Plants that bag cement, barite and other heavy mineral powders still stack sacks by hand at the end of the line. A catalogue supplier of packing-line equipment wants to sell them a floor-standing four-axis palletizing robot arm with a gripper for filled bags. It must keep every bag level and serve pallets on either side of the conveyor and behind the robot.

The robot works indoors, in abrasive dust, at 5 to 40 °C, for two shifts a day. It stands on a concrete floor and is run by plant fitters. Bags arrive lengthwise on 50 mm rollers at 75 mm pitch. The site gives three-phase 400 V and 6 bar air. A bag must not fall if the air fails. Other tools may later replace the gripper.

The maker is a machine builder. It has no equipment for composites, and tooling for the whole robot may cost no more than €150,000.

| Need | Target or limit |
|---|---|
| Yearly volume | 300 |
| Payload at the tool flange, gripper included | 180 kg |
| Reach, swing axis to flange axis | 3,200 mm |
| Tool flange | ISO 9409-1-125-6-M10 |
| Bag | up to 50 kg, 480 × 300 × 190 mm |
| Stack | 150 to 1,700 mm above the floor, 1,400 to 2,400 mm from the swing axis |
| Swing | at least ±165° |
| Rate, pallet at 90° to the conveyor | 450 bags an hour |
| End stops | hold at full load, speed and reach (ISO 10218-1) |
| Headroom | 3,600 mm |
| Floor space for the foot | 1,600 × 1,600 mm |
| Mass with foot and gripper | 2,400 kg |
| Works cost without control cabinet | €38,000 |

**Design reasoning**

**1. What the load asks**

The payload weighs 180 × 9.81 = 1,770 N. The gripper takes about 70 kg of it and a bag 50 kg; the rest is kept for other tools. At 450 bags an hour a cycle lasts 8 s. Full load at full reach sizes the arm. A run into the end stops at full speed sizes the stops.

**2. Arm lengths and the height of the shoulder**

The reach is 380 mm to the shoulder, 1,280 for the lower arm, 1,320 for the forearm and 220 to the flange: 3,200 mm. The gripper hangs 627 mm below the flange.

I put the shoulder 1,170 mm above the floor, on a 440 mm pedestal. At the far upper corner of the stack the forearm then rises 9°. Without the pedestal it would have to rise 37°, and the links below allow 19°.

**3. Keeping the bag level without a fifth drive**

The payload alone tips the wrist with 1,770 × 0.22 = 390 N m; with the wrist's own weight it is about 480. A pitch drive of the flange drive's size is rated at 330 N m, so it would need a larger unit at the end of the arm. Every kilogram there costs 9.81 × 2.6 = 26 N m at the shoulder.

Two parallelograms do the job passively: curved link and rocker, then upper link and wrist. The second stays 20° short of lying flat, where the upper link's lever is 485 × sin 20° = 166 mm and its pull 480 / 0.166 = 2.9 kN. The first comes within 13° of it, where the curved link's lever is 460 × sin 13° = 103 mm and its force about 4.7 kN.

**4. Taking weight off the shoulder**

With the arm level, the payload gives 1,770 × 2.6 = 4.6 kN m and the arm an estimated 3.9 more. The reducer is rated at 4.9. Three nested springs in a swinging can pull about 22 kN on a 215 mm lever, or 4.7 kN m. They are of shot-peened spring steel, since every lift works them.

| Axis | Needs | Has |
|---|---|---|
| Swing, 105°/s | about 2,750 kg m² × 2.8 rad/s² = 7.7 kN m | 12.0 peak |
| Shoulder, 100°/s | 4.8 kN m at worst, half way down (estimate) | 4.9 rated |
| Elbow, 100°/s | payload and wrist, 225 × 9.81 × 1.32 = 2.9 kN m, and about 0.4 for the forearm (estimate) | 4.35 rated |
| Flange, 300°/s | 180 × 0.3² × 26 rad/s² = 420 N m | 1,000 peak |

Motors with brakes and cycloidal reducers with main bearings are bought. Shoulder and elbow share one reducer and pinion, and swing and elbow one motor, which serves the cost.

**5. Iron where it stands, aluminium where it swings**

Carbon arms would be lighter, but the maker cannot laminate them. Lower arm, forearm, links and wrist are therefore A356 castings. Base and column are ductile iron. So is the rocker, because it then grows with the steel rings of its bearing. At 300 a year sand patterns fit the tooling budget better than dies. They ask for 1.5° of draft, cores for the hollows, and milled seats. Pedestal and cradle are cut from steel plate.

**6. More than 165° each way, with a stop**

A fixed block with a 160 mm buffer on each side, a 30 mm web and the 70 mm stop pin would take 420 mm of arc at 340 mm radius, or 71°. That leaves only ±145°. Instead, the pin pushes one loose buffer along a rod until it meets an abutment at 181°, so the swing is ±180°. Short of that, a strip behind the robot would be out of reach.

A full blow is about ½ × 2,750 × 1.83² = 4.6 kJ. The pin covers only a third of the buffer's face, so a bare buffer would take about 4.1 kJ and fall short. A steel plate pressed into a slot near each end therefore spreads the blow: the 1,570 cm³ between the plates take about 8 kJ if pressed to half their length. The 5 mm in front of each plate keep the pin off the steel, and a full blow may crush them. By estimate it presses the middle 42 mm and ends at 220 kN. That bends a 20 mm plate with 670 MPa, which quenched and tempered 42CrMo4 bears; at 15 mm it would be over 1,100. The pin meets the plates up to 16 mm beside their middle, so the stroke has to be tested.

The blow also brakes the arm at 220 kN × 0.34 m / 2,750 kg m² = 27 rad/s². On a rigid arm the payload alone then tilts the shoulder's bearings with 180 × 3.2 × 27 × 2.82 = 44 kN m; they bear 22 for a moment. This stop needs a longer, softer stroke.

The links would meet a few degrees beyond the shoulder's limits and the elbow's fold. Those three buffers are therefore short, hard polyurethane. The elbow's rise has room for a soft one.

**7. Eleven lines through a turning joint**

Led in level under the base's deck, the lines would have at most 257 mm along the axis, even without a bend: 180° / 0.257 m = 700° a metre. I turn them down into the pedestal, round a fixed loop, and up from a clamp near the floor. This gives 600 mm and 300° a metre, so cable sold for 360° a metre will do. Beyond the column the harness runs through the hollow arms, clamped at each entry. The gripper's lines cross the last axis in a conduit, which limits the flange to ±180° with this gripper.

**8. Picking a bag off rollers**

The rollers leave gaps of 25 mm. Two jaws, each with eight Ø16 stainless fingers at 75 mm pitch, swing into them under the bag. Two pressers hold it from above.

At full swing the bag tries to open a jaw with about 240 N m (estimate). The air cylinder gives 1,870 N × 0.077 m = 144, which is too little. A spring-set end lock of 2,140 N adds 165, and stays shut without air. At full swing the lock alone falls short, and the check valve at the valve block's inlet is no help if a hose bursts. Each jaw cylinder needs a piloted check valve with a hand vent on its closing port; the gripper plate leaves 37 mm above that port, so the valve's height has to be checked.

**Making**
- Floor plate, pedestal shell and ring: cut, rolled, welded; the ring is ground afterwards.
- Large castings: sand-cast, milled, drilled in jigs.
- Pins, sleeves, hubs and tool flange: turned; seal tracks ground.
- Pinions: hobbed, case-hardened, ground in the bore.
- Shroud: vacuum-formed. Buffers: sawn from bar; the swing's has two slots milled through it for its plates, which are sawn, milled round at the edges, drilled, quenched and tempered.
- Gripper plates: laser-cut aluminium. Fingers: bent bar.

**Assembly and service**
1. Weld the pedestal; fit the harness bracket, then the base.
2. Join swing reducer, gear case, motor and column; lower them on and screw them up from below. Fit the covers.
3. Fit lower arm, forearm and rocker with their drives, then wrist and links.
4. Pin in the counterbalance with the arm upright.
5. With the column's rear cover off again, feed in the harness, plugs first; close its split clamps with the swing at 0°.
6. Mount the gripper, presser plates last, since they cover two flange screws.

The swing motor tips out through the column's rear window. The shroud half behind the connector box comes off only after that box. Before the robot is lifted off its pedestal, the lowest harness clamp is opened through a hand hole.

**Check against the brief**

| Target | Verdict |
|---|---|
| 300 a year | not shown: patterns and machining suit it, but the hours per robot must be set against the maker's machines |
| 180 kg | to be tested: by estimate the shoulder uses 98% of its rated torque, and the 2% left is less than the masses are sure to; the castings are weighed first, and the springs stiffened if need be |
| Reach | met, 3,200 mm |
| Tool flange | met: six M10 on a 125 mm circle, recess 80 H7, register 160 h8 |
| Bag | met: 549 × 348 × about 215 mm inside the gripper |
| Stack | met at all four corners; forearm between 80° below and 9° above level |
| Swing | met, ±180° |
| 450 an hour | to be tested; a 90° swing takes 0.65 + 0.86 = 1.5 s, so two take 3 of 8 s |
| Bag held without air | at rest met, 165 N m against about 36 from half a bag; at full swing it also needs trapped air, which a burst hose lets out: not met until that is cured, then to be tested |
| End stops | not met until the shoulder's rear buffer is lengthened and the swing's stop softened; then to be tested, with the stroke of the swing's buffer |
| Headroom | met, about 3,250 mm |
| Floor space | met, 1,400 mm square; the hold of its eight M20 anchors isn't shown: a full blow twists them with 220 × 0.34 = 75 kN m, and the buyer must name the slab's strength |
| Mass | met, about 2,120 kg |
| Dust, two shifts | to be tested: the arm's joints and the counterbalance's rod eye are sealed, but the bushes of jaws and counterbalance and the jaws' rod eyes are open to dust and need seals; the fatigue of springs and castings and the reducers' life are still to be calculated |
| €150,000 of tooling | not costed; sand patterns instead of dies serve it, but patterns and jigs must be quoted |
| €38,000 | not costed; sand castings, aluminium arms and shared drives serve it; a priced parts list has to show it |

**Trade-offs and open points**
- The shoulder's main bearings carry an estimated 10.3 of 11 kN m, so the controller limits the swing to 2.8 rad/s² at full reach and load. The 6% left rests on estimated masses: the moment is worked out again from weighed parts before release.
- By estimate the shoulder's rear buffer stops the arm 0.8° before links touch. The polyurethane's curve must be checked on delivery. It also softens toward 40 °C, so the shoulder's rear limit must be drawn in and this buffer lengthened; the stack doesn't need that end, but the mastering pose moves.
- The elbow folds to 158° and no further. At 161° its buffer would stop it only 0.2° before the wrist meets the column; the 3° between leave 3.2°, or 11 mm more stroke for warm polyurethane. The stack needs about 144°.
- A full-speed blow can set the castings at their edges, above all round the swing's stop pin. The robot is then inspected and the buffer replaced. The edge of the pin's seat would take 7 × 220,000 / (70 × 84) = 260 MPa, above A356's tensile strength of about 230, so it needs a longer seat or less force.

The model that follows doesn't have the shoulder's longer rear buffer, the jaw cylinders' check valves, the softer swing stop with its pin's seat, and the missing seals yet. The first three hold up its release; the seals must be in before the dust test.

design.py (build123d, millimetres) builds the pieces and their assembly, and ends with product, the parts list, where each made piece names the folder of its shop programs. Its other words: bodies: what moves as one, the first standing still; joins: how the copies of a body hold; joints: a tree, each at 0 in the pose drawn; stops: copies that meet at the end of a range; loops: pins that close a linkage; couples: gears, screws, belts and cables; followers: pushed along until they touch; springs: their two ends; cables: drawn only; order: each copy with the way it comes from, and how far; show: about six seconds of the product at work; stands: false if it is held, hung or bolted down; mounted: what a wall, door or bench holds; pushed: stays until it is moved on; yearly: how many are made in a year; spec: the ratings, loads, sizes and flows of such a product; drives: what moves each axis; tools: tool points with their payload; tolerances: datums, sizes and fits that matter, by piece. Part 1 of 5:

FILE: design.py
"""Four-axis palletizing robot, 180 kg and 3200 mm reach, on a pedestal, with a finger gripper for bags."""
import math
from collections import defaultdict, namedtuple
from functools import cache
from types import SimpleNamespace as Sizes

from build123d import *


Holes = namedtuple("Holes", "plane points d depth kind through sink", defaults=("drill", False, None))  # kind: drill, tap or ream; sink: (d, depth), depth 0 is a countersink
Seat = namedtuple("Seat", "plane d depth lead", defaults=(1,))  # a round machined recess with its lead-in chamfer
Slot = namedtuple("Slot", "plane start end width depth lead", defaults=(0,))
Turned = namedtuple("Turned", "start outside inside", defaults=((),))  # steps along z as (diameter, up to z)
Stop = namedtuple("Stop", "buffer about angle way r y parting")  # a buffer's free face lies on the ray at this angle; it is struck anticlockwise (way 1) or clockwise (-1)
G_EIGHTH, G_THREE_EIGHTHS = 9.73, 16.66  # ISO 228 pipe threads
PITCH = {3: 0.5, 4: 0.7, 5: 0.8, 6: 1, 8: 1.25, 10: 1.5, 12: 1.75, 16: 2, 20: 2.5, 22: 1.5, 24: 3, G_EIGHTH: 0.907, G_THREE_EIGHTHS: 1.337}
CLEARANCE = {3: 3.4, 4: 4.5, 5: 5.5, 6: 6.6, 8: 9, 10: 11, 12: 13.5, 16: 17.5, 24: 25}
CENTRE = [(0, 0)]
UP = (Align.CENTER, Align.CENTER, Align.MIN)
DOWN = (Align.CENTER, Align.CENTER, Align.MAX)


def polar(r, angle, about=(0, 0)):
    return about[0] + r * math.cos(math.radians(angle)), about[1] + r * math.sin(math.radians(angle))


def ring(count, circle, start=None, about=(0, 0)):
    return [polar(circle / 2, (180 / count if start is None else start) + 360 * k / count, about) for k in range(count)]


def grid(xs, ys):
    return [(x, y) for x in xs for y in ys]


def top(z, at=(0, 0)):
    return Plane((*at, z), (1, 0, 0), (0, 0, 1))


def under(z, at=(0, 0)):
    return Plane((*at, z), (1, 0, 0), (0, 0, -1))


def near(y, at=(0, 0)):
    return Plane((at[0], y, at[1]), (1, 0, 0), (0, -1, 0))


def far(y, at=(0, 0)):
    return Plane((at[0], y, at[1]), (1, 0, 0), (0, 1, 0))


def radial(r, angle, z, rise=0):
    """A plane that faces away from the z axis, tipped up by rise degrees."""
    return Plane((*polar(r, angle), z), (*polar(1, angle + 90), 0), (*polar(1, angle), math.tan(math.radians(rise))))


def behind(points):
    """The same points on a face that looks the other way."""
    return [(x, -y) for x, y in points]


def beside(angle, way, corners, about=(0, 0)):
    """An outline given as (outward, onward) from a ray; onward is anticlockwise if way is 1."""
    return [(*polar(onward, angle + 90 * way, polar(outward, angle, about)), 0) for outward, onward in corners[::way]]


# Axes. The arm points to -x; its side outlines are (x, z, r): circles that the outline wraps anticlockwise, hollow where r is negative.
PLATE_T, FOOT_Z = 40, 440
SHOULDER = (-380, FOOT_Z + 730)
LOWER_ARM, FOREARM, WRIST_OUT, WRIST_DOWN = 1280, 1320, 220, 235
LOWER_ARM_ANGLE, FOREARM_RISE = 45, 14
REAR_CRANK, FRONT_CRANK = polar(460, 32), polar(485, 141)  # the short sides of the two parallelograms
ELBOW = polar(LOWER_ARM, LOWER_ARM_ANGLE, SHOULDER)
WRIST = polar(FOREARM, 180 - FOREARM_RISE, ELBOW)
BRACKET_EYE = (SHOULDER[0] + REAR_CRANK[0], SHOULDER[1] + REAR_CRANK[1])
ELBOW_BEND = 180 - LOWER_ARM_ANGLE - FOREARM_RISE
# The controller's limits. It holds the forearm's rise above level between these two at every shoulder angle: 20 degrees short of where the wrist's parallelogram lies flat (39 and -141).
SWING_LIMIT, BEND_LIMITS, RISE_LIMITS = 180, (-19, 158), (-121, 19)
GAUGE = 8  # mastering: in the pose as drawn, a gauge pin of this size passes through two reamed holes across each axis
DRAFT = 1.5
SLOPE = math.tan(math.radians(DRAFT))
PLAY, PRESS = 0.04, 0.04  # off each running shaft; the interference of bearing rings and bushes
EDGE_BREAK = 0.5  # on the cut edges of large pieces that a hand meets
DOWEL_FLOAT = 1  # each way along its slot
CROSS_PIN = 6  # spring pins, 6.5 across until they are driven in

# Servo motors and two-stage cycloidal reducers
BIG_MOTOR = Sizes(name="Motor", kit="Motor", side=192, corner=240, length=214, wall=18, pilot=180, pilot_h=7, circle=215, screw=12, shaft=32, shaft_l=50, key=(10, 8, 32), chip_room=7, end_screw=8,
                  stator=170, rotor=100, brake=(150, 36), bearing=(35, 72, 17), resolver=(72, 26), cap=(118, 34), lid=6, plugs=(40, 26), amps=70, socket_z=-160)
SHOULDER_MOTOR = Sizes(**{**vars(BIG_MOTOR), "name": "Shoulder motor", "side": 210, "corner": 256, "stator": 190, "rotor": 116, "cap": (130, 40)})
SMALL_MOTOR = Sizes(name="Wrist motor", kit="Wrist motor", side=126, corner=156, length=104, wall=10, pilot=110, pilot_h=5, circle=130, screw=8, shaft=16, shaft_l=27, key=(5, 5, 16), chip_room=4, end_screw=5,
                    stator=108, rotor=62, brake=(84, 20), bearing=(20, 37, 9), resolver=(44, 14), cap=(78, 20), lid=4, plugs=(22, 15), amps=20, socket_z=-30)
PLUG_GAP, PLUG_STANDOFF = 20, 10  # finger room between the power and the resolver plug, and under them
MOTOR_SLEEVE = (18, 13, 165)  # brings the heads of motor 1's screws up near its back, where a key reaches them through the column's window
BASE_GEAR = Sizes(name="Base reducer", length=140, carrier=380, body=440, flange=500, case_bolts=(16, 470, 12), carrier_bolts=(range(15, 360, 30), 335, 16), dowel=(10, 24), bore=112, mouth=112, face_ring=119,
                  pins=52, pin_circle=372, pin=12, throw=2, journal=40, cam=64, module=2, sun=66, wheel=48, clocked=8)  # its case screws straddle the pinion
# At a friction of 0.12, sixteen M16 with 80 kN each hold 16.5 kN m on the arm reducer's carrier, and twenty-four M12 with 40 kN hold 17.5 kN m on its case; its peak is 12.25.
ARM_GEAR = Sizes(name="Arm reducer", length=140, carrier=250, body=284, flange=326, case_bolts=(24, 304, 12), dowel=(10, 24), bore=36, mouth=54, face_ring=80,
                 carrier_bolts=([quarter + angle for quarter in range(0, 360, 90) for angle in (-31.5, -16, 16, 31.5)], 215, 16),  # between the motor's screws
                 pins=52, pin_circle=244, pin=8, throw=1.5, journal=28, cam=44, module=1.5, sun=18, wheel=66, clocked=0)
WRIST_GEAR = Sizes(name="Wrist reducer", length=70, carrier=125, body=142, flange=166, case_bolts=(12, 154, 6), carrier_bolts=([*range(-60, 61, 30), *range(120, 241, 30)], 90, 8), dowel=(6, 16), bore=30, mouth=32, face_ring=105,
                   pins=40, pin_circle=122, pin=5, throw=0.9, journal=14, cam=22, module=1, sun=24, wheel=39, clocked=0)
for gear in (BASE_GEAR, ARM_GEAR, WRIST_GEAR):  # stations along the axis, from the carrier's face
    gear.unit = gear.length / 140
    gear.nose, gear.head, gear.chamber, gear.flange_z, gear.teeth_z = 12 * gear.unit, 28 * gear.unit, *((a * gear.unit, b * gear.unit) for a, b in ((46, 94), (96, 120), (141.5, 158)))
    gear.disc_t, gear.race = 24 * gear.unit - 0.7, gear.carrier - 42 * gear.unit
    gear.cranks, gear.baffle = ring(3, gear.module * (gear.sun + gear.wheel), 0), gear.module * (gear.sun + 2 * gear.wheel)
CENTRE_MODULE, CENTRE_TEETH, BASE_PINION_TEETH, CENTRE_GEAR_Z, BACKLASH = 2.5, 132, 28, (160, 180), 0.1
CORD, GROOVE_W, GROOVE_H = 3, 4, 2.4  # O-rings
FLANGE_HEAD = {8: 17, 16: 31}  # socket screws that bear on cast aluminium have a flange: 122 MPa under the M8 at 20 kN, 156 MPa under the M16 at 80 kN
MOTOR_Y, CARRIER_Y = -100, -50  # motor flange and carrier face at shoulder and elbow
CASE_Y = CARRIER_Y + ARM_GEAR.flange_z[1]
ARM_PINION = Turned(-42, [(50, 12), (22, 140), (30, 162)], [(BIG_MOTOR.shaft, 0), (9, 162)])
BASE_PINION = Turned(-42, [(52, -21), (75, 1)], [(BIG_MOTOR.shaft, 1)])
WRIST_PINION = Turned(-21, [(28, 4), (20, 67), (26, 78)], [(SMALL_MOTOR.shaft, 0), (5.5, 78)])


def spigot(d):
    """A large pilot that slips into its seat, about H8/f7."""
    return round(d - 0.07 - d / 4000, 2)


def motor_face(motor, plane):
    return Seat(plane, motor.pilot, motor.pilot_h + 1), Holes(plane, ring(4, motor.circle), motor.screw, 1.5 * motor.screw + 2, "tap")


def carrier_points(gear):
    angles, circle, _ = gear.carrier_bolts
    return [polar(circle / 2, angle) for angle in angles]


def carrier_holes(gear, plane, depth, sunk, seat=26):
    return Holes(plane, carrier_points(gear), CLEARANCE[gear.carrier_bolts[2]], depth, through=True, sink=(seat, sunk))


def dowel_holes(plane, points, d, depth):
    return Holes(plane, points, d, depth, "ream", sink=(d + 1, 0))


def dowel_slot(holes):
    """A dowel's hole, drawn out along its radius: the dowel only clocks the piece, and its distance from the pilot or pin that centres it may stray."""
    (x, y), = holes.points
    ends = (polar(math.hypot(x, y) + side * DOWEL_FLOAT, math.degrees(math.atan2(y, x))) for side in (-1, 1))
    return Slot(holes.plane, *ends, holes.d, holes.depth, 0.5)


def carrier_dowel(gear, plane):
    return dowel_holes(plane, [(0, gear.carrier_bolts[1] / 2)], gear.dowel[0], gear.dowel[1] / 2 + 1)


def case_dowel(gear, plane, turned=0):
    return dowel_holes(plane, [polar(gear.case_bolts[1] / 2, turned)], gear.dowel[0], gear.dowel[1] / 2 + 1)


def case_taps(gear, plane, turned=0):
    count, circle, d = gear.case_bolts
    return Holes(plane, ring(count, circle, 180 / count + turned), d, math.ceil(2.4 * d), "tap")


# End stops, about a degree beyond the controller's limits. Polyurethane of 90 Shore A takes some 5 J a cm3 when pressed to half its length
SWING_BUFFER = Sizes(w=140, h=110, length=160)  # 1570 cm3 between its plates for the 4.6 kJ of the loaded arm at full reach and speed
SWING_PLATE = Sizes(w=130, t=20, corner=8, skin=5)  # in a slot behind each end of that buffer, to spread the stop pin's blow
SWING_PLATE_Y = SWING_BUFFER.length / 2 - SWING_PLATE.skin - SWING_PLATE.t / 2
ELBOW_BUFFER = Sizes(w=60, h=50, length=70, screws=CENTRE)  # 195 cm3 for 0.7 kJ
# The links meet a few degrees behind the shoulder's two stops and the elbow's fold, so these buffers are short and hard
HARD_BUFFER_GRADE = "polyurethane of 75 Shore D"
SHOULDER_BUFFER = Sizes(w=72, h=96, length=80, screws=grid([0], (-24, 24)))
FOLD_BUFFER = Sizes(w=66, h=50, length=40, screws=CENTRE)
BUFFER_GRIP = 8


def buffer_taps(stop):
    """In the drafted face of the abutment behind a buffer."""
    (x, z, _), = beside(stop.angle, stop.way, [(stop.r, stop.buffer.length + (stop.y - stop.parting) * SLOPE)], stop.about)
    (ax, az), (nx, nz) = polar(1, stop.angle), polar(1, stop.angle - 90 * stop.way)
    return Holes(Plane((x, stop.y, z), (ax, 0, az), (nx, SLOPE, nz)), stop.buffer.screws, 8, 15, "tap")


# Pedestal and base
PLATE_SIDE, PLATE_CORNER, PLATE_OPENING = 1400, 20, 500
ANCHOR_HOLES = Holes(top(PLATE_T), ring(8, 680), 24, PLATE_T, through=True)  # for M20 resin anchors, whose resin fills these holes too
PEDESTAL_D, PEDESTAL_WALL, RING_T, RING_BORE = 1180, 15, 29.5, 800
HAND_HOLES, HAND_HOLE_SPAN, HAND_HOLE_Z, HAND_HOLE_R = (32, 148), 30, (100, 350), 40  # to the anchors, the harness clamps and the oil drain
FOOT_D, FOOT_T, CONE_R, CONE_ANGLE, DECK_Z, DECK_T = 1190, 20, 532, 18.5, FOOT_Z + 90, 14
FOOT_CIRCLE, FOOT_BOSS, BASE_PAD_Z, BASE_HUB_Z, CABLE_WAY = 920, 68, DECK_Z + 5, DECK_Z - 30, 84
FOOT_PINS = ring(2, 1090, 0)  # one round and one diamond pin
RING_TAPS = Holes(top(FOOT_Z), ring(8, FOOT_CIRCLE), 24, RING_T, "tap", True)
RING_PINS = Holes(top(FOOT_Z), FOOT_PINS, 16, 20, "ream")
FOOT_HOLES = Holes(top(DECK_Z), RING_TAPS.points, CLEARANCE[24], DECK_Z - FOOT_Z, through=True, sink=(58, 2))
FOOT_PIN_HOLES = dowel_holes(under(FOOT_Z), FOOT_PINS, 16, 11)
CABLE_TUBE = Turned(-5, [(136, 0), (90, 215)], [(78, 215)])
BASE_SEATS = [Seat(top(BASE_PAD_Z), BASE_GEAR.carrier, 5), Seat(top(DECK_Z), 136.2, 5, 0)]
BASE_CARRIER_HOLES = carrier_holes(BASE_GEAR, under(BASE_HUB_Z), DECK_Z - BASE_HUB_Z, 2)
BASE_DOWEL = dowel_slot(carrier_dowel(BASE_GEAR, top(DECK_Z)))
DRAIN_R, DRAIN_ANGLE, DRAIN_RING = 150, 30, 15  # axis 1 drains downward through its carrier
BASE_DRAIN = Holes(under(BASE_HUB_Z, polar(DRAIN_R, DRAIN_ANGLE)), CENTRE, 12, DECK_Z - BASE_HUB_Z, "tap", True)
SHROUD_FOOT, SHROUD_TOP, SHROUD_T, SHROUD_EDGE, SHROUD_LUG_TOP = DECK_Z + 4, 752, 4, -17, 745
LUG_POCKET = [(DECK_Z - DECK_T, 417, 486, 33), (685, 422, 436, 26)]  # height, inner and outer radius and half width of the hollow in each of the shroud's lugs
SWING_GAUGE = (-422, 26)
BASE_GAUGE = Holes(top(SHROUD_LUG_TOP), [SWING_GAUGE], GAUGE, 16, "ream")

# Trailing stop of axis 1: past 160 degrees the gear case's pin pushes the buffer along its rod, which meets an abutment at 181
STOP_R, STOP_D, STOP_BOSS, STOP_HEAD, STOP_TIP = 340, 70, 112, (80, 6), DECK_Z + 44
SWING_BUFFER_AT, SILL_W, SILL_TOP = (324, DECK_Z + 2 + SWING_BUFFER.h / 2), 30, STOP_TIP - 8
SWING_TRAVEL = round(polar(STOP_R, SWING_LIMIT + 1 - 180)[1] + STOP_D / 2 + SWING_BUFFER.length / 2)
ABUTMENT_Y, STOP_ROD_D, STOP_ROD_AT = SWING_TRAVEL + SWING_BUFFER.length / 2, 16, (310, DECK_Z + 17)
STOP_ROD_L = 2 * (ABUTMENT_Y + SILL_W)
STOP_ROD_HOLES = [Holes(plane, CENTRE, STOP_ROD_D + 0.1, SILL_W, through=True) for plane in (near(-STOP_ROD_L / 2, STOP_ROD_AT), far(STOP_ROD_L / 2, STOP_ROD_AT))]
STOP_ROD_TAPS = Holes(top(SILL_TOP), grid(STOP_ROD_AT[:1], (-ABUTMENT_Y - SILL_W / 2, ABUTMENT_Y + SILL_W / 2)), 8, 13, "tap", True)
SWING_BUFFER_HOLE = Holes(near(-SWING_BUFFER.length / 2), [(STOP_ROD_AT[0] - SWING_BUFFER_AT[0], STOP_ROD_AT[1] - SWING_BUFFER_AT[1])], STOP_ROD_D + 0.5, SWING_BUFFER.length, through=True)


def cone_r(z):
    return CONE_R - (z - FOOT_Z - FOOT_T) * math.tan(math.radians(CONE_ANGLE))


SHROUD_SCREWS = [radial(cone_r(z), angle, z, CONE_ANGLE) for angle in (-3.5, -176.5, 3.5, 176.5) for z in (565, 665)]
SHROUD_HOLES = [Holes(plane.offset(1), CENTRE, CLEARANCE[6], SHROUD_T + 2, through=True) for plane in SHROUD_SCREWS[:4]]
SHROUD_TAPS = [Holes(plane.offset(-SHROUD_T), CENTRE, 6, 10, "tap") for plane in SHROUD_SCREWS]

# Connector box with the resolver board
BOX_Y, BOX_Z, BOX_W, BOX_H, BOX_DEEP, BOX_WALL, BOX_FLOOR, LID_T = 545, 545, 280, 160, 105, 7, 10, 4
LEAD_XS, LEAD_Z, ENTRY_T, GASKET_T, LID_GAP = (-75, -45, -15, 15, 55, 90), 491, 12, 3, 2
LEADS = [*((x, LEAD_Z + up, d) for x, up, d in zip(LEAD_XS, (0, 0, 0, 4), (17, 17, 15, 10))), *((*at, 8) for at in ring(4, 14, about=(LEAD_XS[4], LEAD_Z))),  # motors, resolvers,
         (LEAD_XS[5], LEAD_Z + 6, 10), (LEAD_XS[5], LEAD_Z - 6, 10), (LEAD_XS[3], LEAD_Z - 6, 5)]  # gripper, air and bonding
ENTRY_TAPS = Holes(top(BOX_FLOOR), grid((-97, 35), [BOX_Z - LEAD_Z]), 5, BOX_FLOOR, "tap", True)
EARTH_STUDS = [(74, 24), (108, 0)]  # through the floor into the base, and through the lid
HARNESS_WINDOW = (198, 42, 12, (7, -LEAD_Z))  # cored in the base, wide enough for the motor plugs
BASE_CLAMP, BASE_WINDOW = Holes(under(DECK_Z - DECK_T, (0, 290)).rotated((0, 0, 90)), grid([0], (-48, 48)), 6, DECK_T, "tap", True), (72, 28)  # where the harness turns down into the pedestal
BASE_BOX_TAPS = Holes(far(BOX_Y), behind([*grid((-116, 116), (499, 518)), (EARTH_STUDS[0][0], BOX_Z - EARTH_STUDS[0][1])]), 8, 14, "tap")
BOX_HOLES = [Holes(top(BOX_FLOOR), grid(LEAD_XS, [BOX_Z - LEAD_Z]), 25, BOX_FLOOR, through=True),
             Holes(top(BOX_FLOOR), [(x, y + BOX_Z) for x, y in BASE_BOX_TAPS.points], CLEARANCE[8], BOX_FLOOR, through=True, sink=(16, 1))]
LID_TAPS = Holes(top(BOX_DEEP), grid((-130, 130), (-70, 70)), 6, 14, "tap")
BOARD_W, BOARD_H, BOARD_T, BOARD_AT, STANDOFF = 220, 80, 1.6, (0, -25), 10
BOARD_HOLES = Holes(top(BOARD_T), grid((-105, -17, 45, 105), (-35, 35)), 3.2, BOARD_T, through=True)
BOARD_TAPS = Holes(top(BOX_FLOOR), [(x + BOARD_AT[0], y + BOARD_AT[1]) for x, y in BOARD_HOLES.points], 3, BOX_FLOOR, "tap", True)
BOARD_PLUGS = [(-62, 26), (-32, 26), (-2, 26), (28, 26), (62, 26)]
POWER_SOCKET, POWER_CUTOUT, POWER_SCREWS = (-30, 45), (112, 35), grid((-65, 65), (-16, 16))  # size 24B heavy-duty connector
DATA_SOCKET, DATA_D, AIR_INLET, AIR_D = (62, 25), 25, (90, BOX_Z - LEAD_Z), 20
POWER_TAPS = Holes(top(LID_T, POWER_SOCKET), POWER_SCREWS, 4, LID_T, "tap", True)

# Harness across axis 1: a fixed loop leads it to a clamp low in the pedestal, from which it rises freely along the axis and takes the swing as twist
TWIST_Z, LOOP_R, CLAMP_WALL = (140, 750), 90, 9  # the middle of that clamp, and where the leads leave the axis; the loop's bends; from a clamp's seat to its window
TWIST_BRACKET = Sizes(t=8, w=40, bend=12, face=-BASE_WINDOW[1] / 2 - CLAMP_WALL, heel=-320, neck=100, ear=14)  # its foot lies between the ways to two carrier screws
TWIST_SEAT, TWIST_DOWEL, TWIST_PLAY = top(PLATE_T, (0, (TWIST_BRACKET.heel - PLATE_OPENING / 2) / 2)), (6, 16), 0.3  # where that foot lies on the floor plate
TWIST_FOOT_TAPS, TWIST_FOOT_PINS = Holes(TWIST_SEAT, grid([0], (-10, 10)), 8, 15, "tap"), dowel_holes(TWIST_SEAT, grid([0], (-25, 25)), TWIST_DOWEL[0], TWIST_DOWEL[1] / 2)
TWIST_FOOT_HOLES = [Holes(TWIST_SEAT.offset(TWIST_BRACKET.t), holes.points, d, TWIST_BRACKET.t, through=True) for holes, d in ((TWIST_FOOT_TAPS, CLEARANCE[8]), (TWIST_FOOT_PINS, TWIST_DOWEL[0] + TWIST_PLAY))]
TWIST_CLAMP = BASE_CLAMP._replace(plane=Plane((0, TWIST_BRACKET.face, TWIST_Z[0]), (0, 0, 1), (0, 1, 0)), depth=TWIST_BRACKET.t)
TWIST_LEDGE = TWIST_CLAMP._replace(points=[(-1.5 * TWIST_CLAMP.d - (CROSS_PIN + TWIST_PLAY) / 2, x) for _, x in TWIST_CLAMP.points], d=CROSS_PIN, kind="drill")  # the open clamp rests on two spring pins
TWIST_EAR = [(TWIST_BRACKET.w / 2, TWIST_BRACKET.neck, 0), *((x, TWIST_Z[0] + up, TWIST_BRACKET.ear) for up, x in (TWIST_LEDGE.points[1], TWIST_CLAMP.points[1]))]
TWIST_HEAD = TWIST_EAR + [(-x, z, r) for x, z, r in TWIST_EAR[::-1]]

# Gear case of axis 1
GEAR_CASE_Z = (DECK_Z + BASE_GEAR.flange_z[1], DECK_Z + 182, DECK_Z + 210)  # rim, roof, top
GEAR_CASE_D, GEAR_CASE_RIM, ROOF_T, BASE_MOTOR_AT = 720, 470, GEAR_CASE_Z[2] - GEAR_CASE_Z[1], (160, -120)
BASE_MOTOR_ANGLE = math.degrees(math.atan2(BASE_MOTOR_AT[1], BASE_MOTOR_AT[0]))
COLUMN_BOLTS = ring(12, 670, -15)[:-1]
COLUMN_PINS = ring(2, 670, 90)  # the column takes one in a hole and one in a slot, since aluminium grows more than iron
GEAR_CASE_DOWEL = case_dowel(BASE_GEAR, under(GEAR_CASE_Z[0]), -BASE_GEAR.clocked)
GEAR_CASE_TOP = [*motor_face(BIG_MOTOR, top(GEAR_CASE_Z[2], BASE_MOTOR_AT)), Seat(top(GEAR_CASE_Z[2] - 8, BASE_MOTOR_AT), 84, 48, 0), Seat(top(GEAR_CASE_Z[2]), 110, 12),
                 Seat(top(GEAR_CASE_Z[2] - 12), 94, ROOF_T - 12, 0), Holes(top(GEAR_CASE_Z[2]), COLUMN_PINS, 16, 16, "ream")]
GEAR_CASE_UNDER = [Seat(under(GEAR_CASE_Z[0]), BASE_GEAR.body, GEAR_CASE_Z[1] - GEAR_CASE_Z[0]), case_taps(BASE_GEAR, under(GEAR_CASE_Z[0]), -BASE_GEAR.clocked),
                   Holes(under(GEAR_CASE_Z[1]), behind(COLUMN_BOLTS), CLEARANCE[16], ROOF_T, through=True, sink=(FLANGE_HEAD[16] + 3, 2)), dowel_slot(GEAR_CASE_DOWEL)]
STOP_PIN = Turned(STOP_TIP - GEAR_CASE_Z[2], [(spigot(STOP_D), -STOP_HEAD[1]), (STOP_HEAD[0], -0.2)])  # the column shuts its head in
STOP_SEATS = [Seat(top(GEAR_CASE_Z[2], (-STOP_R, 0)), STOP_HEAD[0] + 1, STOP_HEAD[1], 0), Seat(top(GEAR_CASE_Z[2] - STOP_HEAD[1], (-STOP_R, 0)), STOP_D, GEAR_CASE_Z[2] - STOP_HEAD[1] - GEAR_CASE_Z[0])]
OIL_PLUG_Z = 699  # oil is pumped in until it runs from the level hole: pinion and centre gear then dip in it
GEAR_CASE_PLUGS = [Holes(radial(GEAR_CASE_RIM / 2 + 1, angle + BASE_GEAR.clocked, OIL_PLUG_Z), CENTRE, 12, 17, "tap", True) for angle in (90, 135)]  # filler and level

# Column
DISC_D, DISC_Z, DISC_EAR = 980, (760, 776), (447, 407)
CHEEK_Y, CHEEK_ROUND, CHEEK_FOOT, COLUMN_WALL = (-280, 15), 120, 56, 12
CHEEK = [(520, 640, 135), (520, 953, 135), (392, 1888, -800), (*SHOULDER, 250), (-570, 790, -170), (-265, 640, 135)]
CHEEK_PLAN = [(420, -156, 120), (420, 100, 120), (-272, 100, 120), (-272, -156, 120)]
MOTOR_POCKET = [(*SHOULDER, 176), (SHOULDER[0] + 135, SHOULDER[1] - 92, 84)]
COLUMN_BACK = Plane((378, 0, DISC_Z[1]), (0, 1, 0), (math.cos(math.radians(9)), 0, math.sin(math.radians(9))))
BACK_WINDOW, BACK_H, BACK_T = (BASE_MOTOR_AT[1], 146, BIG_MOTOR.side + 14, 288), 315, 6  # middle, width and height of the window through which motor 1 is lifted and tipped out
BACK_VENTS, VENT_SLOT = grid(BASE_MOTOR_AT[1:], [*range(40, 101, 20), *range(190, 251, 20)]), (150, 8)  # its cooling air
BACK_TAPS = Holes(COLUMN_BACK, [(-255, 30), (-255, 190), (-140, 302), (-5, 285), (-5, 160), (-5, 30)], 6, COLUMN_WALL, "tap", True)
LINK_Y, EYE_W, EYE_R = -95, 50, 48  # the plane of bracket, curved link, rocker and horn
EYE_Y = (LINK_Y - EYE_W / 2, LINK_Y + EYE_W / 2)
BRACKET = [(192, 1060, 15), (-3, 1215, 210), (*BRACKET_EYE, EYE_R), (-300, 1382, 15), (-200, 1150, 15)]
BRACKET_WINDOW = [(90, 1090, 15), (-85, 1175, 190), (-200, 1350, 15)]
ARCH_RIB, ARCH_RIB_Y = [(172, 1030, 16), (0, 1190, 188), (70, 1352, 15), (-85, 1175, -182), (113, 1030, 16)], -215
ARCH_HOLLOW = [(146, 1000, 24), (0, 1190, 168), (118, 1288, 18), (-85, 1175, -206)]
STRUT_RIB, STRUT_RIB_Y = [(-78, 1379, 12), (-300, 1379, 12)], -145  # the curved link's fork clears it with the front buffer pressed
CUP_D, CUP_FLOOR = 344, CARRIER_Y + 5  # room for the turning reducer case
FLOOR_OPENING = [(253, -213, 20), (253, -27, 20), (24, -27, 20), (24, -213, 20)]
CRADLE_PAD, CRADLE_Z = (180, 388, 26, 406), 786  # under the whole foot
LUG_ANGLE = 76  # the lower arm's two stop lugs, from its middle line
SHOULDER_STOPS = [Stop(SHOULDER_BUFFER, SHOULDER, angle + way * LUG_ANGLE, way, 214, 70, CHEEK_Y[1]) for angle, way in ((180, 1), (LOWER_ARM_ANGLE, -1))]
ABUTMENT_FACE, ABUTMENT_FOOT, ABUTMENT_FAR = [(176, SHOULDER_BUFFER.length), (254, SHOULDER_BUFFER.length)], (-345, -185), 118  # one box behind both buffers
SHOULDER_ABUTMENT = [*beside(*SHOULDER_STOPS[0][2:4], ABUTMENT_FACE, SHOULDER), *((x, DISC_Z[1] - 10, 0) for x in ABUTMENT_FOOT), *beside(*SHOULDER_STOPS[1][2:4], ABUTMENT_FACE, SHOULDER)]
ABUTMENT_POCKET = [(-316, 794, 10), (-218, 794, 10), (-246, 934, 10), (-290, 934, 10), (-313, 896, 10)]
SHOULDER_GAUGE, ELBOW_GAUGE = (222, -22), (208, 127)  # radius and angle as drawn
COLUMN_GAUGES = [Holes(under(DISC_Z[0], SWING_GAUGE), CENTRE, GAUGE, DISC_Z[1] - DISC_Z[0], "ream", True), Holes(far(CHEEK_Y[1], polar(*SHOULDER_GAUGE, SHOULDER)), CENTRE, GAUGE, COLUMN_WALL, "ream", True)]
COLUMN_NEAR = [*motor_face(BIG_MOTOR, near(MOTOR_Y, SHOULDER)), carrier_holes(ARM_GEAR, near(MOTOR_Y, SHOULDER), CARRIER_Y - MOTOR_Y, 17)]
COLUMN_FAR = [Seat(far(CUP_FLOOR, SHOULDER), ARM_GEAR.carrier, 5), Seat(far(CARRIER_Y, SHOULDER), 58, 43, 0), dowel_slot(carrier_dowel(ARM_GEAR, far(CARRIER_Y, SHOULDER)))]
COLUMN_LEAD_WAY = Slot(far(CUP_FLOOR, SHOULDER), (-14, 150), (14, 150), 42, CUP_FLOOR - MOTOR_Y)  # cored for the plugs of motor 2
CUP_DRAINS = Holes(far(-70, SHOULDER), [polar(152, 90 + side * angle) for side in (-1, 1) for angle in (21, 28, 35)], 7.5, 31, through=True)
BUFFER_TAPS = [buffer_taps(stop) for stop in SHOULDER_STOPS]
COLUMN_UNDER = [Holes(under(GEAR_CASE_Z[2]), behind(COLUMN_BOLTS), 16, 22, "tap"), dowel_holes(under(GEAR_CASE_Z[2]), behind(COLUMN_PINS[:1]), 16, 15)]
COLUMN_SLOT = dowel_slot(COLUMN_UNDER[1]._replace(points=behind(COLUMN_PINS[1:])))
CLAMP_SCREWS, CLAMP_WINDOW = grid([0], (-34, 34)), (46, 28)  # harness clamps
PORT_D, PORT_SCREWS, PORT_CLAMP = 64, grid((-44, 44), [0]), (108, 74, 14)  # where the harness enters or leaves an arm
CONDUIT_WINDOW, CONDUIT_SCREWS = (28, 28), grid([0], (-24, 24))  # across axis 4
COLUMN_EARTH = Holes(top(DISC_Z[1]), [(-250, 305)], 8, DISC_Z[1] - DISC_Z[0], "tap", True)
COLUMN_CLAMP = Holes(top(DISC_Z[1], (-150, 330)).rotated((0, 0, 110)), CLAMP_SCREWS, 6, 14, "tap")
# Four M20 hoist rings stand round the robot's centre of gravity when it is lifted in the pose as drawn; plugs close their holes
LIFTING_BOSS = (48, 30)
LIFTING_TAPS = [Holes(top(z), grid((-x, x), [y]), 20, LIFTING_BOSS[1], "tap", True) for x, y, z in ((135, -355, DISC_Z[1]), (135, 435, DISC_Z[0] + LIFTING_BOSS[1]))]

# Pivots on two tapered roller bearings: 32005 at the link ends, 32008 at the wrist
FORK_W, FORK_GAP, FORK_DEEP, FOREARM_W, EAR_W, EAR_GAP = 100, 58, 365, 124, 224, 130
LINK_PIVOT = Sizes(name="Link", code=32005, bore=25, od=47, width=15, cup=11.5, collar=30, seal=7, clip=(49.5, 1.75), clips=[0], back=0.875, half=FORK_W / 2, cheek=FORK_GAP / 2, cap=85)
WRIST_PIVOT = Sizes(name="Wrist", code=32008, bore=40, od=68, width=19, cup=14.5, collar=50, seal=8, clip=(71, 2.5), clips=[-30.75, 30.75], back=32, half=EAR_W / 2, cheek=EAR_GAP / 2, cap=128)
CAP_GAP, KEY_SOCKET, DRIVE_SOCKET = 1.5, (8, 8), (14, 8)  # the cap stands clear of its cast cheek; a hexagon key holds or drives each pin
CHEEK_PAD, PIN_WASHER = 2, (50, 21, 6)  # the sleeve bears on a raised, milled pad, and the nut on a hardened washer to DIN 6340
for pivot in (LINK_PIVOT, WRIST_PIVOT):  # the nut clamps collar, cone, spacer, cone, sleeve and one cheek solid; the spacer alone sets the preload
    pivot.face, pivot.root = pivot.back + pivot.width, -pivot.half - CAP_GAP
    pivot.pin = Turned(pivot.root - 5, [(pivot.cap, pivot.root), (pivot.collar - PLAY, -pivot.face), (pivot.bore, pivot.half - 7), (16, pivot.half - 2), (20, pivot.half + 33)])
    pivot.sleeve = Turned(pivot.face, [(pivot.collar - PLAY, pivot.cheek - 2.5), (pivot.od - 1, pivot.cheek)], [(pivot.bore + 0.1, pivot.cheek)])
    pivot.spacer = Turned(-pivot.back, [(pivot.collar + 2, pivot.back)], [(pivot.bore + 0.3, pivot.back)])
WRIST_PIN, WRIST_CAP_TAP = Turned(WRIST_PIVOT.root, WRIST_PIVOT.pin.outside[1:]), Holes(under(WRIST_PIVOT.root), CENTRE, 20, 30, "tap")
WRIST_CAP = Turned(WRIST_PIVOT.pin.start, [WRIST_PIVOT.pin.outside[0], (16, WRIST_PIVOT.root + 5), (20, WRIST_PIVOT.root + 25)])  # screwed into the pin
# The upper link pulls 2.9 kN at the forearm's limits, 83 N m on each stub pin; screwed in with 50 kN, its sleeve stays seated up to 320 N m.
UPPER_LINK_Y, UPPER_LINK_R, STUB_DEEP, STUB_THREAD = (-170, LINK_Y - LINK_PIVOT.cheek), 37, 17, 22
STUB_END = LINK_PIVOT.cheek + STUB_DEEP
STUB_PIN = Turned(-EYE_W / 2 - 4, [LINK_PIVOT.pin.outside[1], (LINK_PIVOT.bore, STUB_END - 2), (19.5, STUB_END + 1), (22, STUB_END + STUB_THREAD - 2.5)])

# Lower arm, along x from the shoulder
ARM_OUTLINE = [(0, 36, 206), (LOWER_ARM, 0, 162)]
ARM_NEAR, ARM_PARTING, ARM_FAR, ARM_ROUND, ARM_WALL, ARM_RAMP = 124, 175, (335, 265), 38, 10, (205, 280)
ARM_ENDS, ARM_HUBS = [(0, 0), (LOWER_ARM, 0)], (174, 170)
ARM_POCKET_Y, HATCH_Y, HATCH_D, HATCH_BOSS, HATCH_T, HATCH_CIRCLE = 125, (345, 275), 170, 220, 6, 196
LUG_R, LUG_ROOT, LUG_L, LUG_NEAR = (168, 248), 140, 60, 22
LUG_HEEL, LUG_SPREAD = LUG_R[1] - 14, 0.75  # from this radius inward, the back of each shoulder lug spreads into a buttress
PAD_POCKET, PAD_WALL = (130, 344, 12, (135, 32)), 36  # hollows the raised shoulder end from inside
FOLD_STOP = Stop(FOLD_BUFFER, (0, 0), 165, -1, 206, 93, 0)  # on the forearm, against a lug of the lower arm at the end of the elbow's bend
FOLD_LEAD = 0.4  # degrees: the lug takes back a part of the gap that the drafts leave
FOLD_LUG = beside(FOLD_STOP.angle + BEND_LIMITS[1] - 180 - FOLD_LEAD, 1, [(LUG_ROOT, 0), (238, 0), (222, LUG_L), (LUG_ROOT, LUG_L)], ARM_ENDS[1])
GAUGE_EAR = polar(ELBOW_GAUGE[0], ELBOW_GAUGE[1] - LOWER_ARM_ANGLE, ARM_ENDS[1])
LUG_GAUGE = polar(SHOULDER_GAUGE[0], SHOULDER_GAUGE[1] - LOWER_ARM_ANGLE)
ARM_GAUGES = [Holes(far(ARM_PARTING, LUG_GAUGE), CENTRE, 2 * GAUGE, ARM_PARTING - LUG_NEAR - 30), Holes(far(LUG_NEAR + 30, LUG_GAUGE), CENTRE, GAUGE, 30, "ream", True),
              Holes(near(ARM_NEAR, GAUGE_EAR), CENTRE, GAUGE, ARM_PARTING - ARM_NEAR, "ream", True)]
LEVER, LEVER_Y, LEVER_BORE = polar(230, -97), (132, 196), 30  # the counterbalance's lug
LEVER_BOSS, LEVER_RELIEF = 58, 4  # the sleeve bears on a boss, so that the rod passes clear of the lug's cast face
ARM_SEATS = [Seat(near(CASE_Y, end), ARM_GEAR.body, ARM_POCKET_Y - CASE_Y) for end in ARM_ENDS]
ARM_CLOCKING = (-LOWER_ARM_ANGLE, -LOWER_ARM_ANGLE - FOREARM_RISE)
ARM_CASE_TAPS = [case_taps(ARM_GEAR, near(CASE_Y, end), turned) for end, turned in zip(ARM_ENDS, ARM_CLOCKING)]
ARM_DOWELS = [dowel_slot(case_dowel(ARM_GEAR, near(CASE_Y, end), turned)) for end, turned in zip(ARM_ENDS, ARM_CLOCKING)]
# With the arm level, each hub has a drain at the lowest line of its oil room and a filler at the highest, both outside; the tooling holes in the floors are plugged for good
ARM_PLUGS = [Holes(plane, CENTRE, 12, r - ARM_GEAR.body / 2 + 1, "tap", True) for (x, _), r in zip(ARM_ENDS, ARM_HUBS) for plane in (top(r, (x, ARM_POCKET_Y - 10)), under(-r, (x, ARM_POCKET_Y - 10)))]
ARM_TOOLING = [Holes(near(ARM_POCKET_Y, end), ring(2, 130, 90), 12, 14, "tap", True) for end in ARM_ENDS]
LEVER_SEAT = Seat(far(LEVER_Y[1], LEVER), LEVER_BORE, LEVER_Y[1] - LEVER_Y[0])
HATCH_TAPS = [Holes(far(y, end), ring(4, HATCH_CIRCLE), 6, 12, "tap") for y, end in zip(HATCH_Y, ARM_ENDS)]
ARM_EARTHS = [Holes(far(y, end), [(-HATCH_CIRCLE / 2, 0)], 8, 17, "tap") for y, end in zip(HATCH_Y, ARM_ENDS)]  # a stud through each hatch
HATCH_PORT_TAPS = Holes(top(HATCH_T), PORT_SCREWS, 5, HATCH_T, "tap", True)

# Forearm, along -x from the elbow
FOREARM_TIP = (-FOREARM, 0)
FOREARM_OUTLINE = [(0, 0, 210), (*FOREARM_TIP, 58), (-622, -674, -700)]
FOREARM_ROUND, FOREARM_WALL, FOREARM_PAD = 30, 8, 262
FOREARM_HOLLOW = (55 - FOREARM, -200)  # from the wrist's eye to the wall round the reducer's cup
CUP_WINDOW = (56, 100, 24)  # the way through that wall, whose rim carries the fold buffer's blow past it
PORT_RIM = Sizes(d=102, foot=190, thick=20)  # the wall thickens inward round each port, to carry the swing's bending and twist past it
FOREARM_PORTS = [Seat(far(FOREARM_W / 2, at), PORT_D, PORT_RIM.thick + 2, 0) for at in ((-440, 80), (-1080, 29))]
FOREARM_PORT_TAPS = [Holes(port.plane, PORT_SCREWS, 5, 14, "tap") for port in FOREARM_PORTS]
FOREARM_EARTH = Holes(far(FOREARM_W / 2, (-535, 85)), CENTRE, 8, 18, "tap", True)
HUB_SPIGOT = 110
FOREARM_LEAD_SLOT = Slot(far(CUP_FLOOR), (-122, 0), (-170, 0), 41, 11)  # the elbow motor's leads pass under the rocker bearing
FOLD_ABUTMENT = beside(*FOLD_STOP[2:4], [(172, FOLD_BUFFER.length), (240, FOLD_BUFFER.length), (234, 112), (160, 112)])
FOLD_TAPS = buffer_taps(FOLD_STOP)
FOREARM_GAUGE = Holes(far(ABUTMENT_FAR, polar(ELBOW_GAUGE[0], ELBOW_GAUGE[1] + FOREARM_RISE)), CENTRE, GAUGE, 16, "ream")
ROCKER_PARTING = EYE_Y[0] + 11
RISE_STOP = Stop(ELBOW_BUFFER, (0, 0), 43, -1, 246, -31, ROCKER_PARTING)  # on the rocker, against the forearm's tail: it ends the rise, and with it the elbow's stretch
TAIL_LUG = beside(RISE_STOP.angle + RISE_LIMITS[1], 1, [(170, 0), (276, 0), (150, 135), (125, 115)])
FOREARM_FAR = [Seat(far(CUP_FLOOR), ARM_GEAR.carrier, 5), dowel_slot(carrier_dowel(ARM_GEAR, far(CARRIER_Y))), *FOREARM_PORTS]
FOREARM_NEAR = [Seat(near(EYE_Y[1]), HUB_SPIGOT, CARRIER_Y - EYE_Y[1]), Seat(near(EYE_Y[1], FOREARM_LEAD_SLOT.start), FOREARM_LEAD_SLOT.width + 1, 21, 0),
                carrier_holes(ARM_GEAR, near(EYE_Y[1]), CARRIER_Y - EYE_Y[1], 0)._replace(sink=None)]

# Rocker on its sealed four-point bearing, and the hub that carries it. Iron and steel grow as the rings do, so both stay pressed in when warm;
# seat and step are cut to the measured width of the bearing, for hub and clamp ring to nip it.
ROCKER = [(0, 0, 162), (548, -182, -400), (*REAR_CRANK, EYE_R), (62, 922, -700), (*FRONT_CRANK, 45), (-772, -274, -650)]
ROCKER_BEARING, ROCKER_HOLE, CLAMP_RING = (254, 279.4, 12.7), 272, (318, 4)
ROCKER_SEATS = [Seat(far(EYE_Y[1]), ROCKER_BEARING[1] - PRESS, ROCKER_BEARING[2] - PRESS, 0.5), Seat(far(EYE_Y[1]), ROCKER_HOLE, EYE_W, 0)]
ROCKER_TAPS = Holes(far(EYE_Y[1]), ring(8, 296), 4, 10, "tap")
ROCKER_RIM, POCKET_CORNER, RISE_TAPS = 12, 10, buffer_taps(RISE_STOP)
RISE_ABUTMENT = beside(*RISE_STOP[2:4], [(212, ELBOW_BUFFER.length), (280, ELBOW_BUFFER.length), (280, 100), (212, 106)])
HUB_H = EYE_Y[1] - MOTOR_Y
ELBOW_HUB = Turned(EYE_Y[1] - CARRIER_Y + 0.1, [(spigot(HUB_SPIGOT), 0), (ROCKER_BEARING[0] + PRESS, ROCKER_BEARING[2] - PRESS), (FOREARM_PAD, HUB_H)], [(58, HUB_H - 8), (BIG_MOTOR.pilot, HUB_H)])
HUB_CUTS = [Holes(top(HUB_H), ring(4, BIG_MOTOR.circle), BIG_MOTOR.screw, HUB_H, "tap", True), carrier_holes(ARM_GEAR, top(HUB_H), HUB_H, 17), Slot(top(HUB_H), (-116, 0), (-150, 0), 32, HUB_H)]

# Curved link, along x from the bracket
LINK_BOW, LINK_H, FORK_R, FORK_RAMP = 162, 88, 50, (175, 400)

# Wrist, from its pitch axis; rows are z, front x, rear x, near y, far y, and how full the front and the rear are
FLANGE_AXIS = (-WRIST_OUT, 0)
WRIST_RING_D, WRIST_RING_Z, EAR_R, HORN_R, WRIST_ROOM = 236, (-190, -153), 66, 64, 180
WRIST_FORK_Z = (-104, 230)  # as high as the forearm sweeps past the horn
WRIST_ROWS = [(-156, -335, -105, -115, 115, 2, 2), (-105, -329, -52, -112, 112, 2, 2.7), (-52, -324, 8, -110, 110, 2.1, 4), (0, -328, 48, -109, 109, 2.2, 5), (55, -346, 52, -110, 106, 2.3, 5.5),
              (110, -371, 12, -112, 84, 2.4, 5.5), (165, -383, -48, -114, 48, 2.5, 5.5), (210, -387, -110, -115, 12, 2.6, 5.2), (248, -388, -170, -115, -18, 2.6, 4.8),
              (280, -388, -226, -115, -42, 2.6, 4.3), (308, -388, -280, -115, -60, 2.6, 3.7), (332, -388, -332, -115, -74, 2.6, 3)]
NEAR_WINDOW = [(-178, -14, 22), (-96, 16, 20), (-210, 116, 26)]
FAR_WINDOW = [(-185, -18, 20), (-108, 4, 16), (-185, 16, 20)]
WRIST_MOTOR_Z, WRIST_CARRIER_Z, WRIST_RIM_Z = -108, -133, 62
WRIST_TOP = [*motor_face(SMALL_MOTOR, top(WRIST_MOTOR_Z, FLANGE_AXIS)), carrier_holes(WRIST_GEAR, top(WRIST_MOTOR_Z - 6, FLANGE_AXIS), 19, 9, FLANGE_HEAD[8] + 1)]
WRIST_UNDER = [Seat(under(WRIST_RING_Z[0], FLANGE_AXIS), 184, 54, 0), Seat(under(WRIST_CARRIER_Z - 3, FLANGE_AXIS), WRIST_GEAR.carrier, 3, 0.5), Seat(under(WRIST_CARRIER_Z, FLANGE_AXIS), 34, 20, 0)]
EAR_BORES = [Seat(far(EAR_W / 2), WRIST_PIVOT.bore + PLAY, EAR_W / 4, 0.5), Seat(near(-EAR_W / 2), WRIST_PIVOT.collar, EAR_W / 4, 0.5)]
HORN_SPOT = Seat(far(EYE_Y[1] + 4, FRONT_CRANK), 70, 4, 0)
WRIST_DOWEL = dowel_slot(carrier_dowel(WRIST_GEAR, under(WRIST_CARRIER_Z, FLANGE_AXIS)))
WRIST_PAD_Y, WRIST_PAD = 122, (36, 100, 12, (-WRIST_OUT, -92))
WRIST_CLAMP = Holes(far(WRIST_PAD_Y, (-WRIST_OUT, -78)), CONDUIT_SCREWS, 6, 14, "tap")
FILLER_PLANE = far(WRIST_PAD_Y, (-WRIST_OUT, WRIST_CARRIER_Z + 9.5))  # filler and vent of axis 4, above the whole reducer
WRIST_FILLER = [Holes(FILLER_PLANE, CENTRE, 12, 14, "tap"), Holes(FILLER_PLANE, CENTRE, 10, WRIST_PAD_Y - 15, through=True)]
FLANGE_H, FLANGE_COLLAR = WRIST_DOWN + WRIST_CARRIER_Z - WRIST_GEAR.flange_z[1], (180, 168, 60)  # the collar runs in the housing's ring
TOOL_CIRCLE, TOOL_PILOT, TOOL_REGISTER = 125, 80, 160  # ISO 9409-1-125-6-M10: recess 80 H7, register 160 h8
TOOL_FLANGE = Turned(0, [(TOOL_REGISTER - 0.03, 8), (190, FLANGE_H), FLANGE_COLLAR[::2]], [(TOOL_PILOT, 8), (0, 14), (108, FLANGE_H - 11), (WRIST_GEAR.body, FLANGE_H), FLANGE_COLLAR[1:]])
TOOL_TAPS, TOOL_PIN = Holes(under(0), ring(6, TOOL_CIRCLE, 0), 10, 19, "tap"), dowel_holes(under(0), behind([polar(TOOL_CIRCLE / 2, 30)]), 10, 10)
FLANGE_CASE_TAPS, FLANGE_DOWEL = case_taps(WRIST_GEAR, top(FLANGE_H)), dowel_slot(case_dowel(WRIST_GEAR, top(FLANGE_H)))._replace(lead=0)

FLANGE_DRAIN = Holes(radial(95, 90, 21), CENTRE, 12, 43, "tap", True)
FLANGE_GAUGE_Z = 53  # the gauge pin passes through the far side of the ring into the collar
FLANGE_GAUGE = Holes(radial(FLANGE_COLLAR[0] / 2, 90, FLANGE_GAUGE_Z), CENTRE, GAUGE, 7, "ream", True)
WRIST_GAUGE = Holes(far(WRIST_RING_D / 2, (-WRIST_OUT, FLANGE_GAUGE_Z - WRIST_DOWN)), CENTRE, GAUGE, 27, "ream", True)

# Counterbalance, along z from its trunnions to the rod's eye
CAN_PIVOT, CAN_Y, CAN_D, CAN_WALL, CAN_ENDS, HEAD_D, HEAD_T = (300, 1052), 215, 310, 8.2, (-150, 378), 356, 20
ROD_EYE = polar(math.hypot(*LEVER), math.degrees(math.atan2(LEVER[1], LEVER[0])) + LOWER_ARM_ANGLE, SHOULDER)
CAN_REACH = math.dist(ROD_EYE, CAN_PIVOT)
CAN_BORE, HEAD_SPIGOT, TIE_RODS, PISTON_Z, ROD_D = CAN_D - 2 * CAN_WALL, 4, ring(4, 328), -38, 36
TIE_ROD_L = CAN_ENDS[1] - CAN_ENDS[0] + 2 * (HEAD_T - HEAD_SPIGOT) + 28
TIE_HOLES, HEAD_GROOVE = Holes(top(HEAD_T), TIE_RODS, CLEARANCE[12], HEAD_T, through=True), (CAN_D + 0.6, CAN_BORE - 0.6)
HEAD_FLAT = 4  # off the top of the front head, which the lower arm clears with the rear buffer pressed
HEAD_BORE, VENT_TAP = Seat(top(HEAD_T), 45, HEAD_T), Holes(top(HEAD_T), CENTRE, 20, HEAD_T, "tap", True)
BIG_EYE = Sizes(bore=LEVER_BORE, ball=40.7, wide=22, head=64, thick=28, shank=32, length=60, thread=22, tapped=27)
BALL_Z, LEVER_T = (CAN_Y - LEVER_Y[1] - BIG_EYE.wide / 2, CAN_Y - LEVER_Y[1] + BIG_EYE.wide / 2), LEVER_Y[1] - LEVER_Y[0]
LEVER_GRIP = sum(BALL_Z)  # the ball between two sleeves
LEVER_PIN = Turned(-LEVER_T - 6, [(46, -LEVER_T), (LEVER_BORE - PLAY, LEVER_GRIP - 4), (16, LEVER_GRIP + 1), (20, LEVER_GRIP + 33)])
LEVER_SLEEVE = Turned(0, [(56, 4), (36, BALL_Z[0])], [(LEVER_BORE + 0.1, BALL_Z[0])])
ROD_END_Z, ROD_HEAD, PISTON_SEAT = CAN_REACH - BIG_EYE.length - PISTON_Z, (48, -12), 38  # the springs press the piston on the rod's solid head
PISTON = Turned(-22, [(CAN_BORE - 4, 0), (150, 14)], [(ROD_HEAD[0] + 1, ROD_HEAD[1]), (PISTON_SEAT, 14)])
PISTON_GROOVE = (CAN_BORE - 8, -16, -6)
BALANCER_ROD = Turned(-22, [ROD_HEAD, (PISTON_SEAT + PRESS, 14), (ROD_D - PLAY, ROD_END_Z), (19.5, ROD_END_Z + 3), (BIG_EYE.thread, ROD_END_Z + 25)])
EYE_CLAMP_TAP = Holes(far(-1, (21, 14 - BIG_EYE.length)), CENTRE, 8, 13, "tap", True)  # draws the eye's slit shank shut on its thread
SPRING_L = CAN_ENDS[1] - HEAD_SPIGOT - PISTON_Z
SPRINGS = {"Outer spring": (286, 22, 5, 550), "Middle spring": (234, 20, 6, 510), "Inner spring": (186, 16, 8.25, 545)}  # outside diameter, wire, active coils, free length
SPRING_WIRE = "54SiCr6, ground bar, tempered to 1500 MPa"  # EN 10089; the springs are shot-peened, since every lift of the arm works them
TRUNNION_SEAT = 3  # the shoulder sits on a milled flat; journals and bore are ground after welding
TRUNNION = Turned(CAN_BORE / 2, [(40 - PLAY, CAN_D / 2 - TRUNNION_SEAT), (60, 158.5), (39.9, 184)])
CRADLE_W, CRADLE_T, CRADLE_HALF, CRADLE_X, CRADLE_FOOT = 140, 25, 162, -16, (204, 376)
CRADLE_H, CRADLE_SCREWS = CAN_PIVOT[1] - CRADLE_Z - CRADLE_T, [CRADLE_X + x for x in (-50, 0, 50)]
CRADLE_SIDE = [(CRADLE_X - CRADLE_W / 2, -CRADLE_H, 0), (CRADLE_X + CRADLE_W / 2, -CRADLE_H, 0), (0, 0, 40)]
CRADLE_BORE = Seat(top(CRADLE_T), 46, CRADLE_T)
CRADLE_SIDE_TAPS = Holes(near(-CRADLE_H), grid(CRADLE_SCREWS, [CRADLE_T / 2]), 12, 28, "tap")
CRADLE_BOLTS = grid((CRADLE_X - 86, CRADLE_X + 86), (-172, 172))  # at the ends of the sides, where a straight driver passes the can
CRADLE_FOOT_HOLES = [Holes(under(0), grid(CRADLE_SCREWS, (-CRADLE_HALF - CRADLE_T / 2, CRADLE_HALF + CRADLE_T / 2)), CLEARANCE[12], CRADLE_T, through=True, sink=(20, 13)),
                     Holes(under(0), CRADLE_BOLTS, CLEARANCE[16], CRADLE_T, through=True)]
CRADLE_TAPS = Holes(top(CRADLE_Z, (CAN_PIVOT[0], CAN_Y)), CRADLE_BOLTS, 16, CRADLE_Z - GEAR_CASE_Z[2], "tap", True)

# Gripper, from the middle of its plate's top; the second jaw is the first turned half round
GRIPPER_DROP, GRIP_PLATE, GRIP_T = 115, (610, 630), 15
SPACER = Turned(-5, [(TOOL_PILOT - PLAY, 0), (160, 15), (92, GRIPPER_DROP - 15), (150, GRIPPER_DROP), (TOOL_PILOT - PLAY, GRIPPER_DROP + 6)], [(50, GRIPPER_DROP + 6)])
GRIP_DOWEL = Holes(top(0), [polar(69, 105)], 10, GRIP_T, "ream", True)
SPACER_DOWEL = dowel_holes(under(0), behind(GRIP_DOWEL.points), 10, 10)
SPACER_UNDER = [Holes(under(0), ring(6, TOOL_CIRCLE, start), d, 15, through=True) for start, d in ((30, CLEARANCE[10]), (0, 17))]  # the wider holes let the flange's screws and their key through
SPACER_TOP = [Holes(top(GRIPPER_DROP), ring(12, TOOL_CIRCLE, 60)[:-1], CLEARANCE[10], 15, through=True), Holes(top(GRIPPER_DROP), behind(TOOL_PIN.points), 10, 15, "ream", True)]
JAW_PIVOT, JAW_TIE, JAW_LEVER, FINGER_BAR, CYLINDER_PIVOT = (245, -167), (303, -208), (290, -90), (331, -365), (142, -90)
HANGER_Y, JAW_Y, CYLINDER_Y, LUG_Y, BAR = -290, -274.5, -244.5, -184, 30  # inner faces of the plates
HANGER = [(298, -GRIP_T, 0), (195, -GRIP_T, 0), (191, -88, -30), (*JAW_PIVOT, 24), (299, -88, -30)]
CYLINDER_HANGER = [(290, -GRIP_T, 0), (181, -GRIP_T, 0), (*CYLINDER_PIVOT, 25), (*JAW_PIVOT, 24), (246, -115, -20), (242, -68, -16), (285, -47, 5)]
CYLINDER_LUG = [(177, -GRIP_T, 0), (107, -GRIP_T, 0), (*CYLINDER_PIVOT, 22)]
JAW_FOOT = [(*JAW_PIVOT, 22), (238, -300, -80), (318, -350, 0), (346, -350, 0), (346, -376, 0), (362, -376, 0), (242, -285, 120)]
JAW_ARM, JAW_LEVER_ARM = JAW_FOOT, [*JAW_FOOT, (310, -150, -20), (*JAW_LEVER, 18)]
HANGER_TAPS = [Holes(far(-GRIP_T), grid(xs, [-GRIP_T / 2]), 8, 19, "tap") for xs in ((215, 275), (205, 270), (124, 160))]
PIVOT_BORE, TRUNNION_BORE = (Holes(top(GRIP_T), [at], 18, GRIP_T, "ream", True) for at in (JAW_PIVOT, CYLINDER_PIVOT))
JAW_CUTS = [Holes(top(GRIP_T), [JAW_PIVOT], 12, GRIP_T, "tap", True), Holes(top(GRIP_T), [JAW_TIE], CLEARANCE[8], GRIP_T, through=True),
            Holes(near(FINGER_BAR[1] + BAR / 2), [(FINGER_BAR[0], GRIP_T / 2)], 8, 19, "tap")]
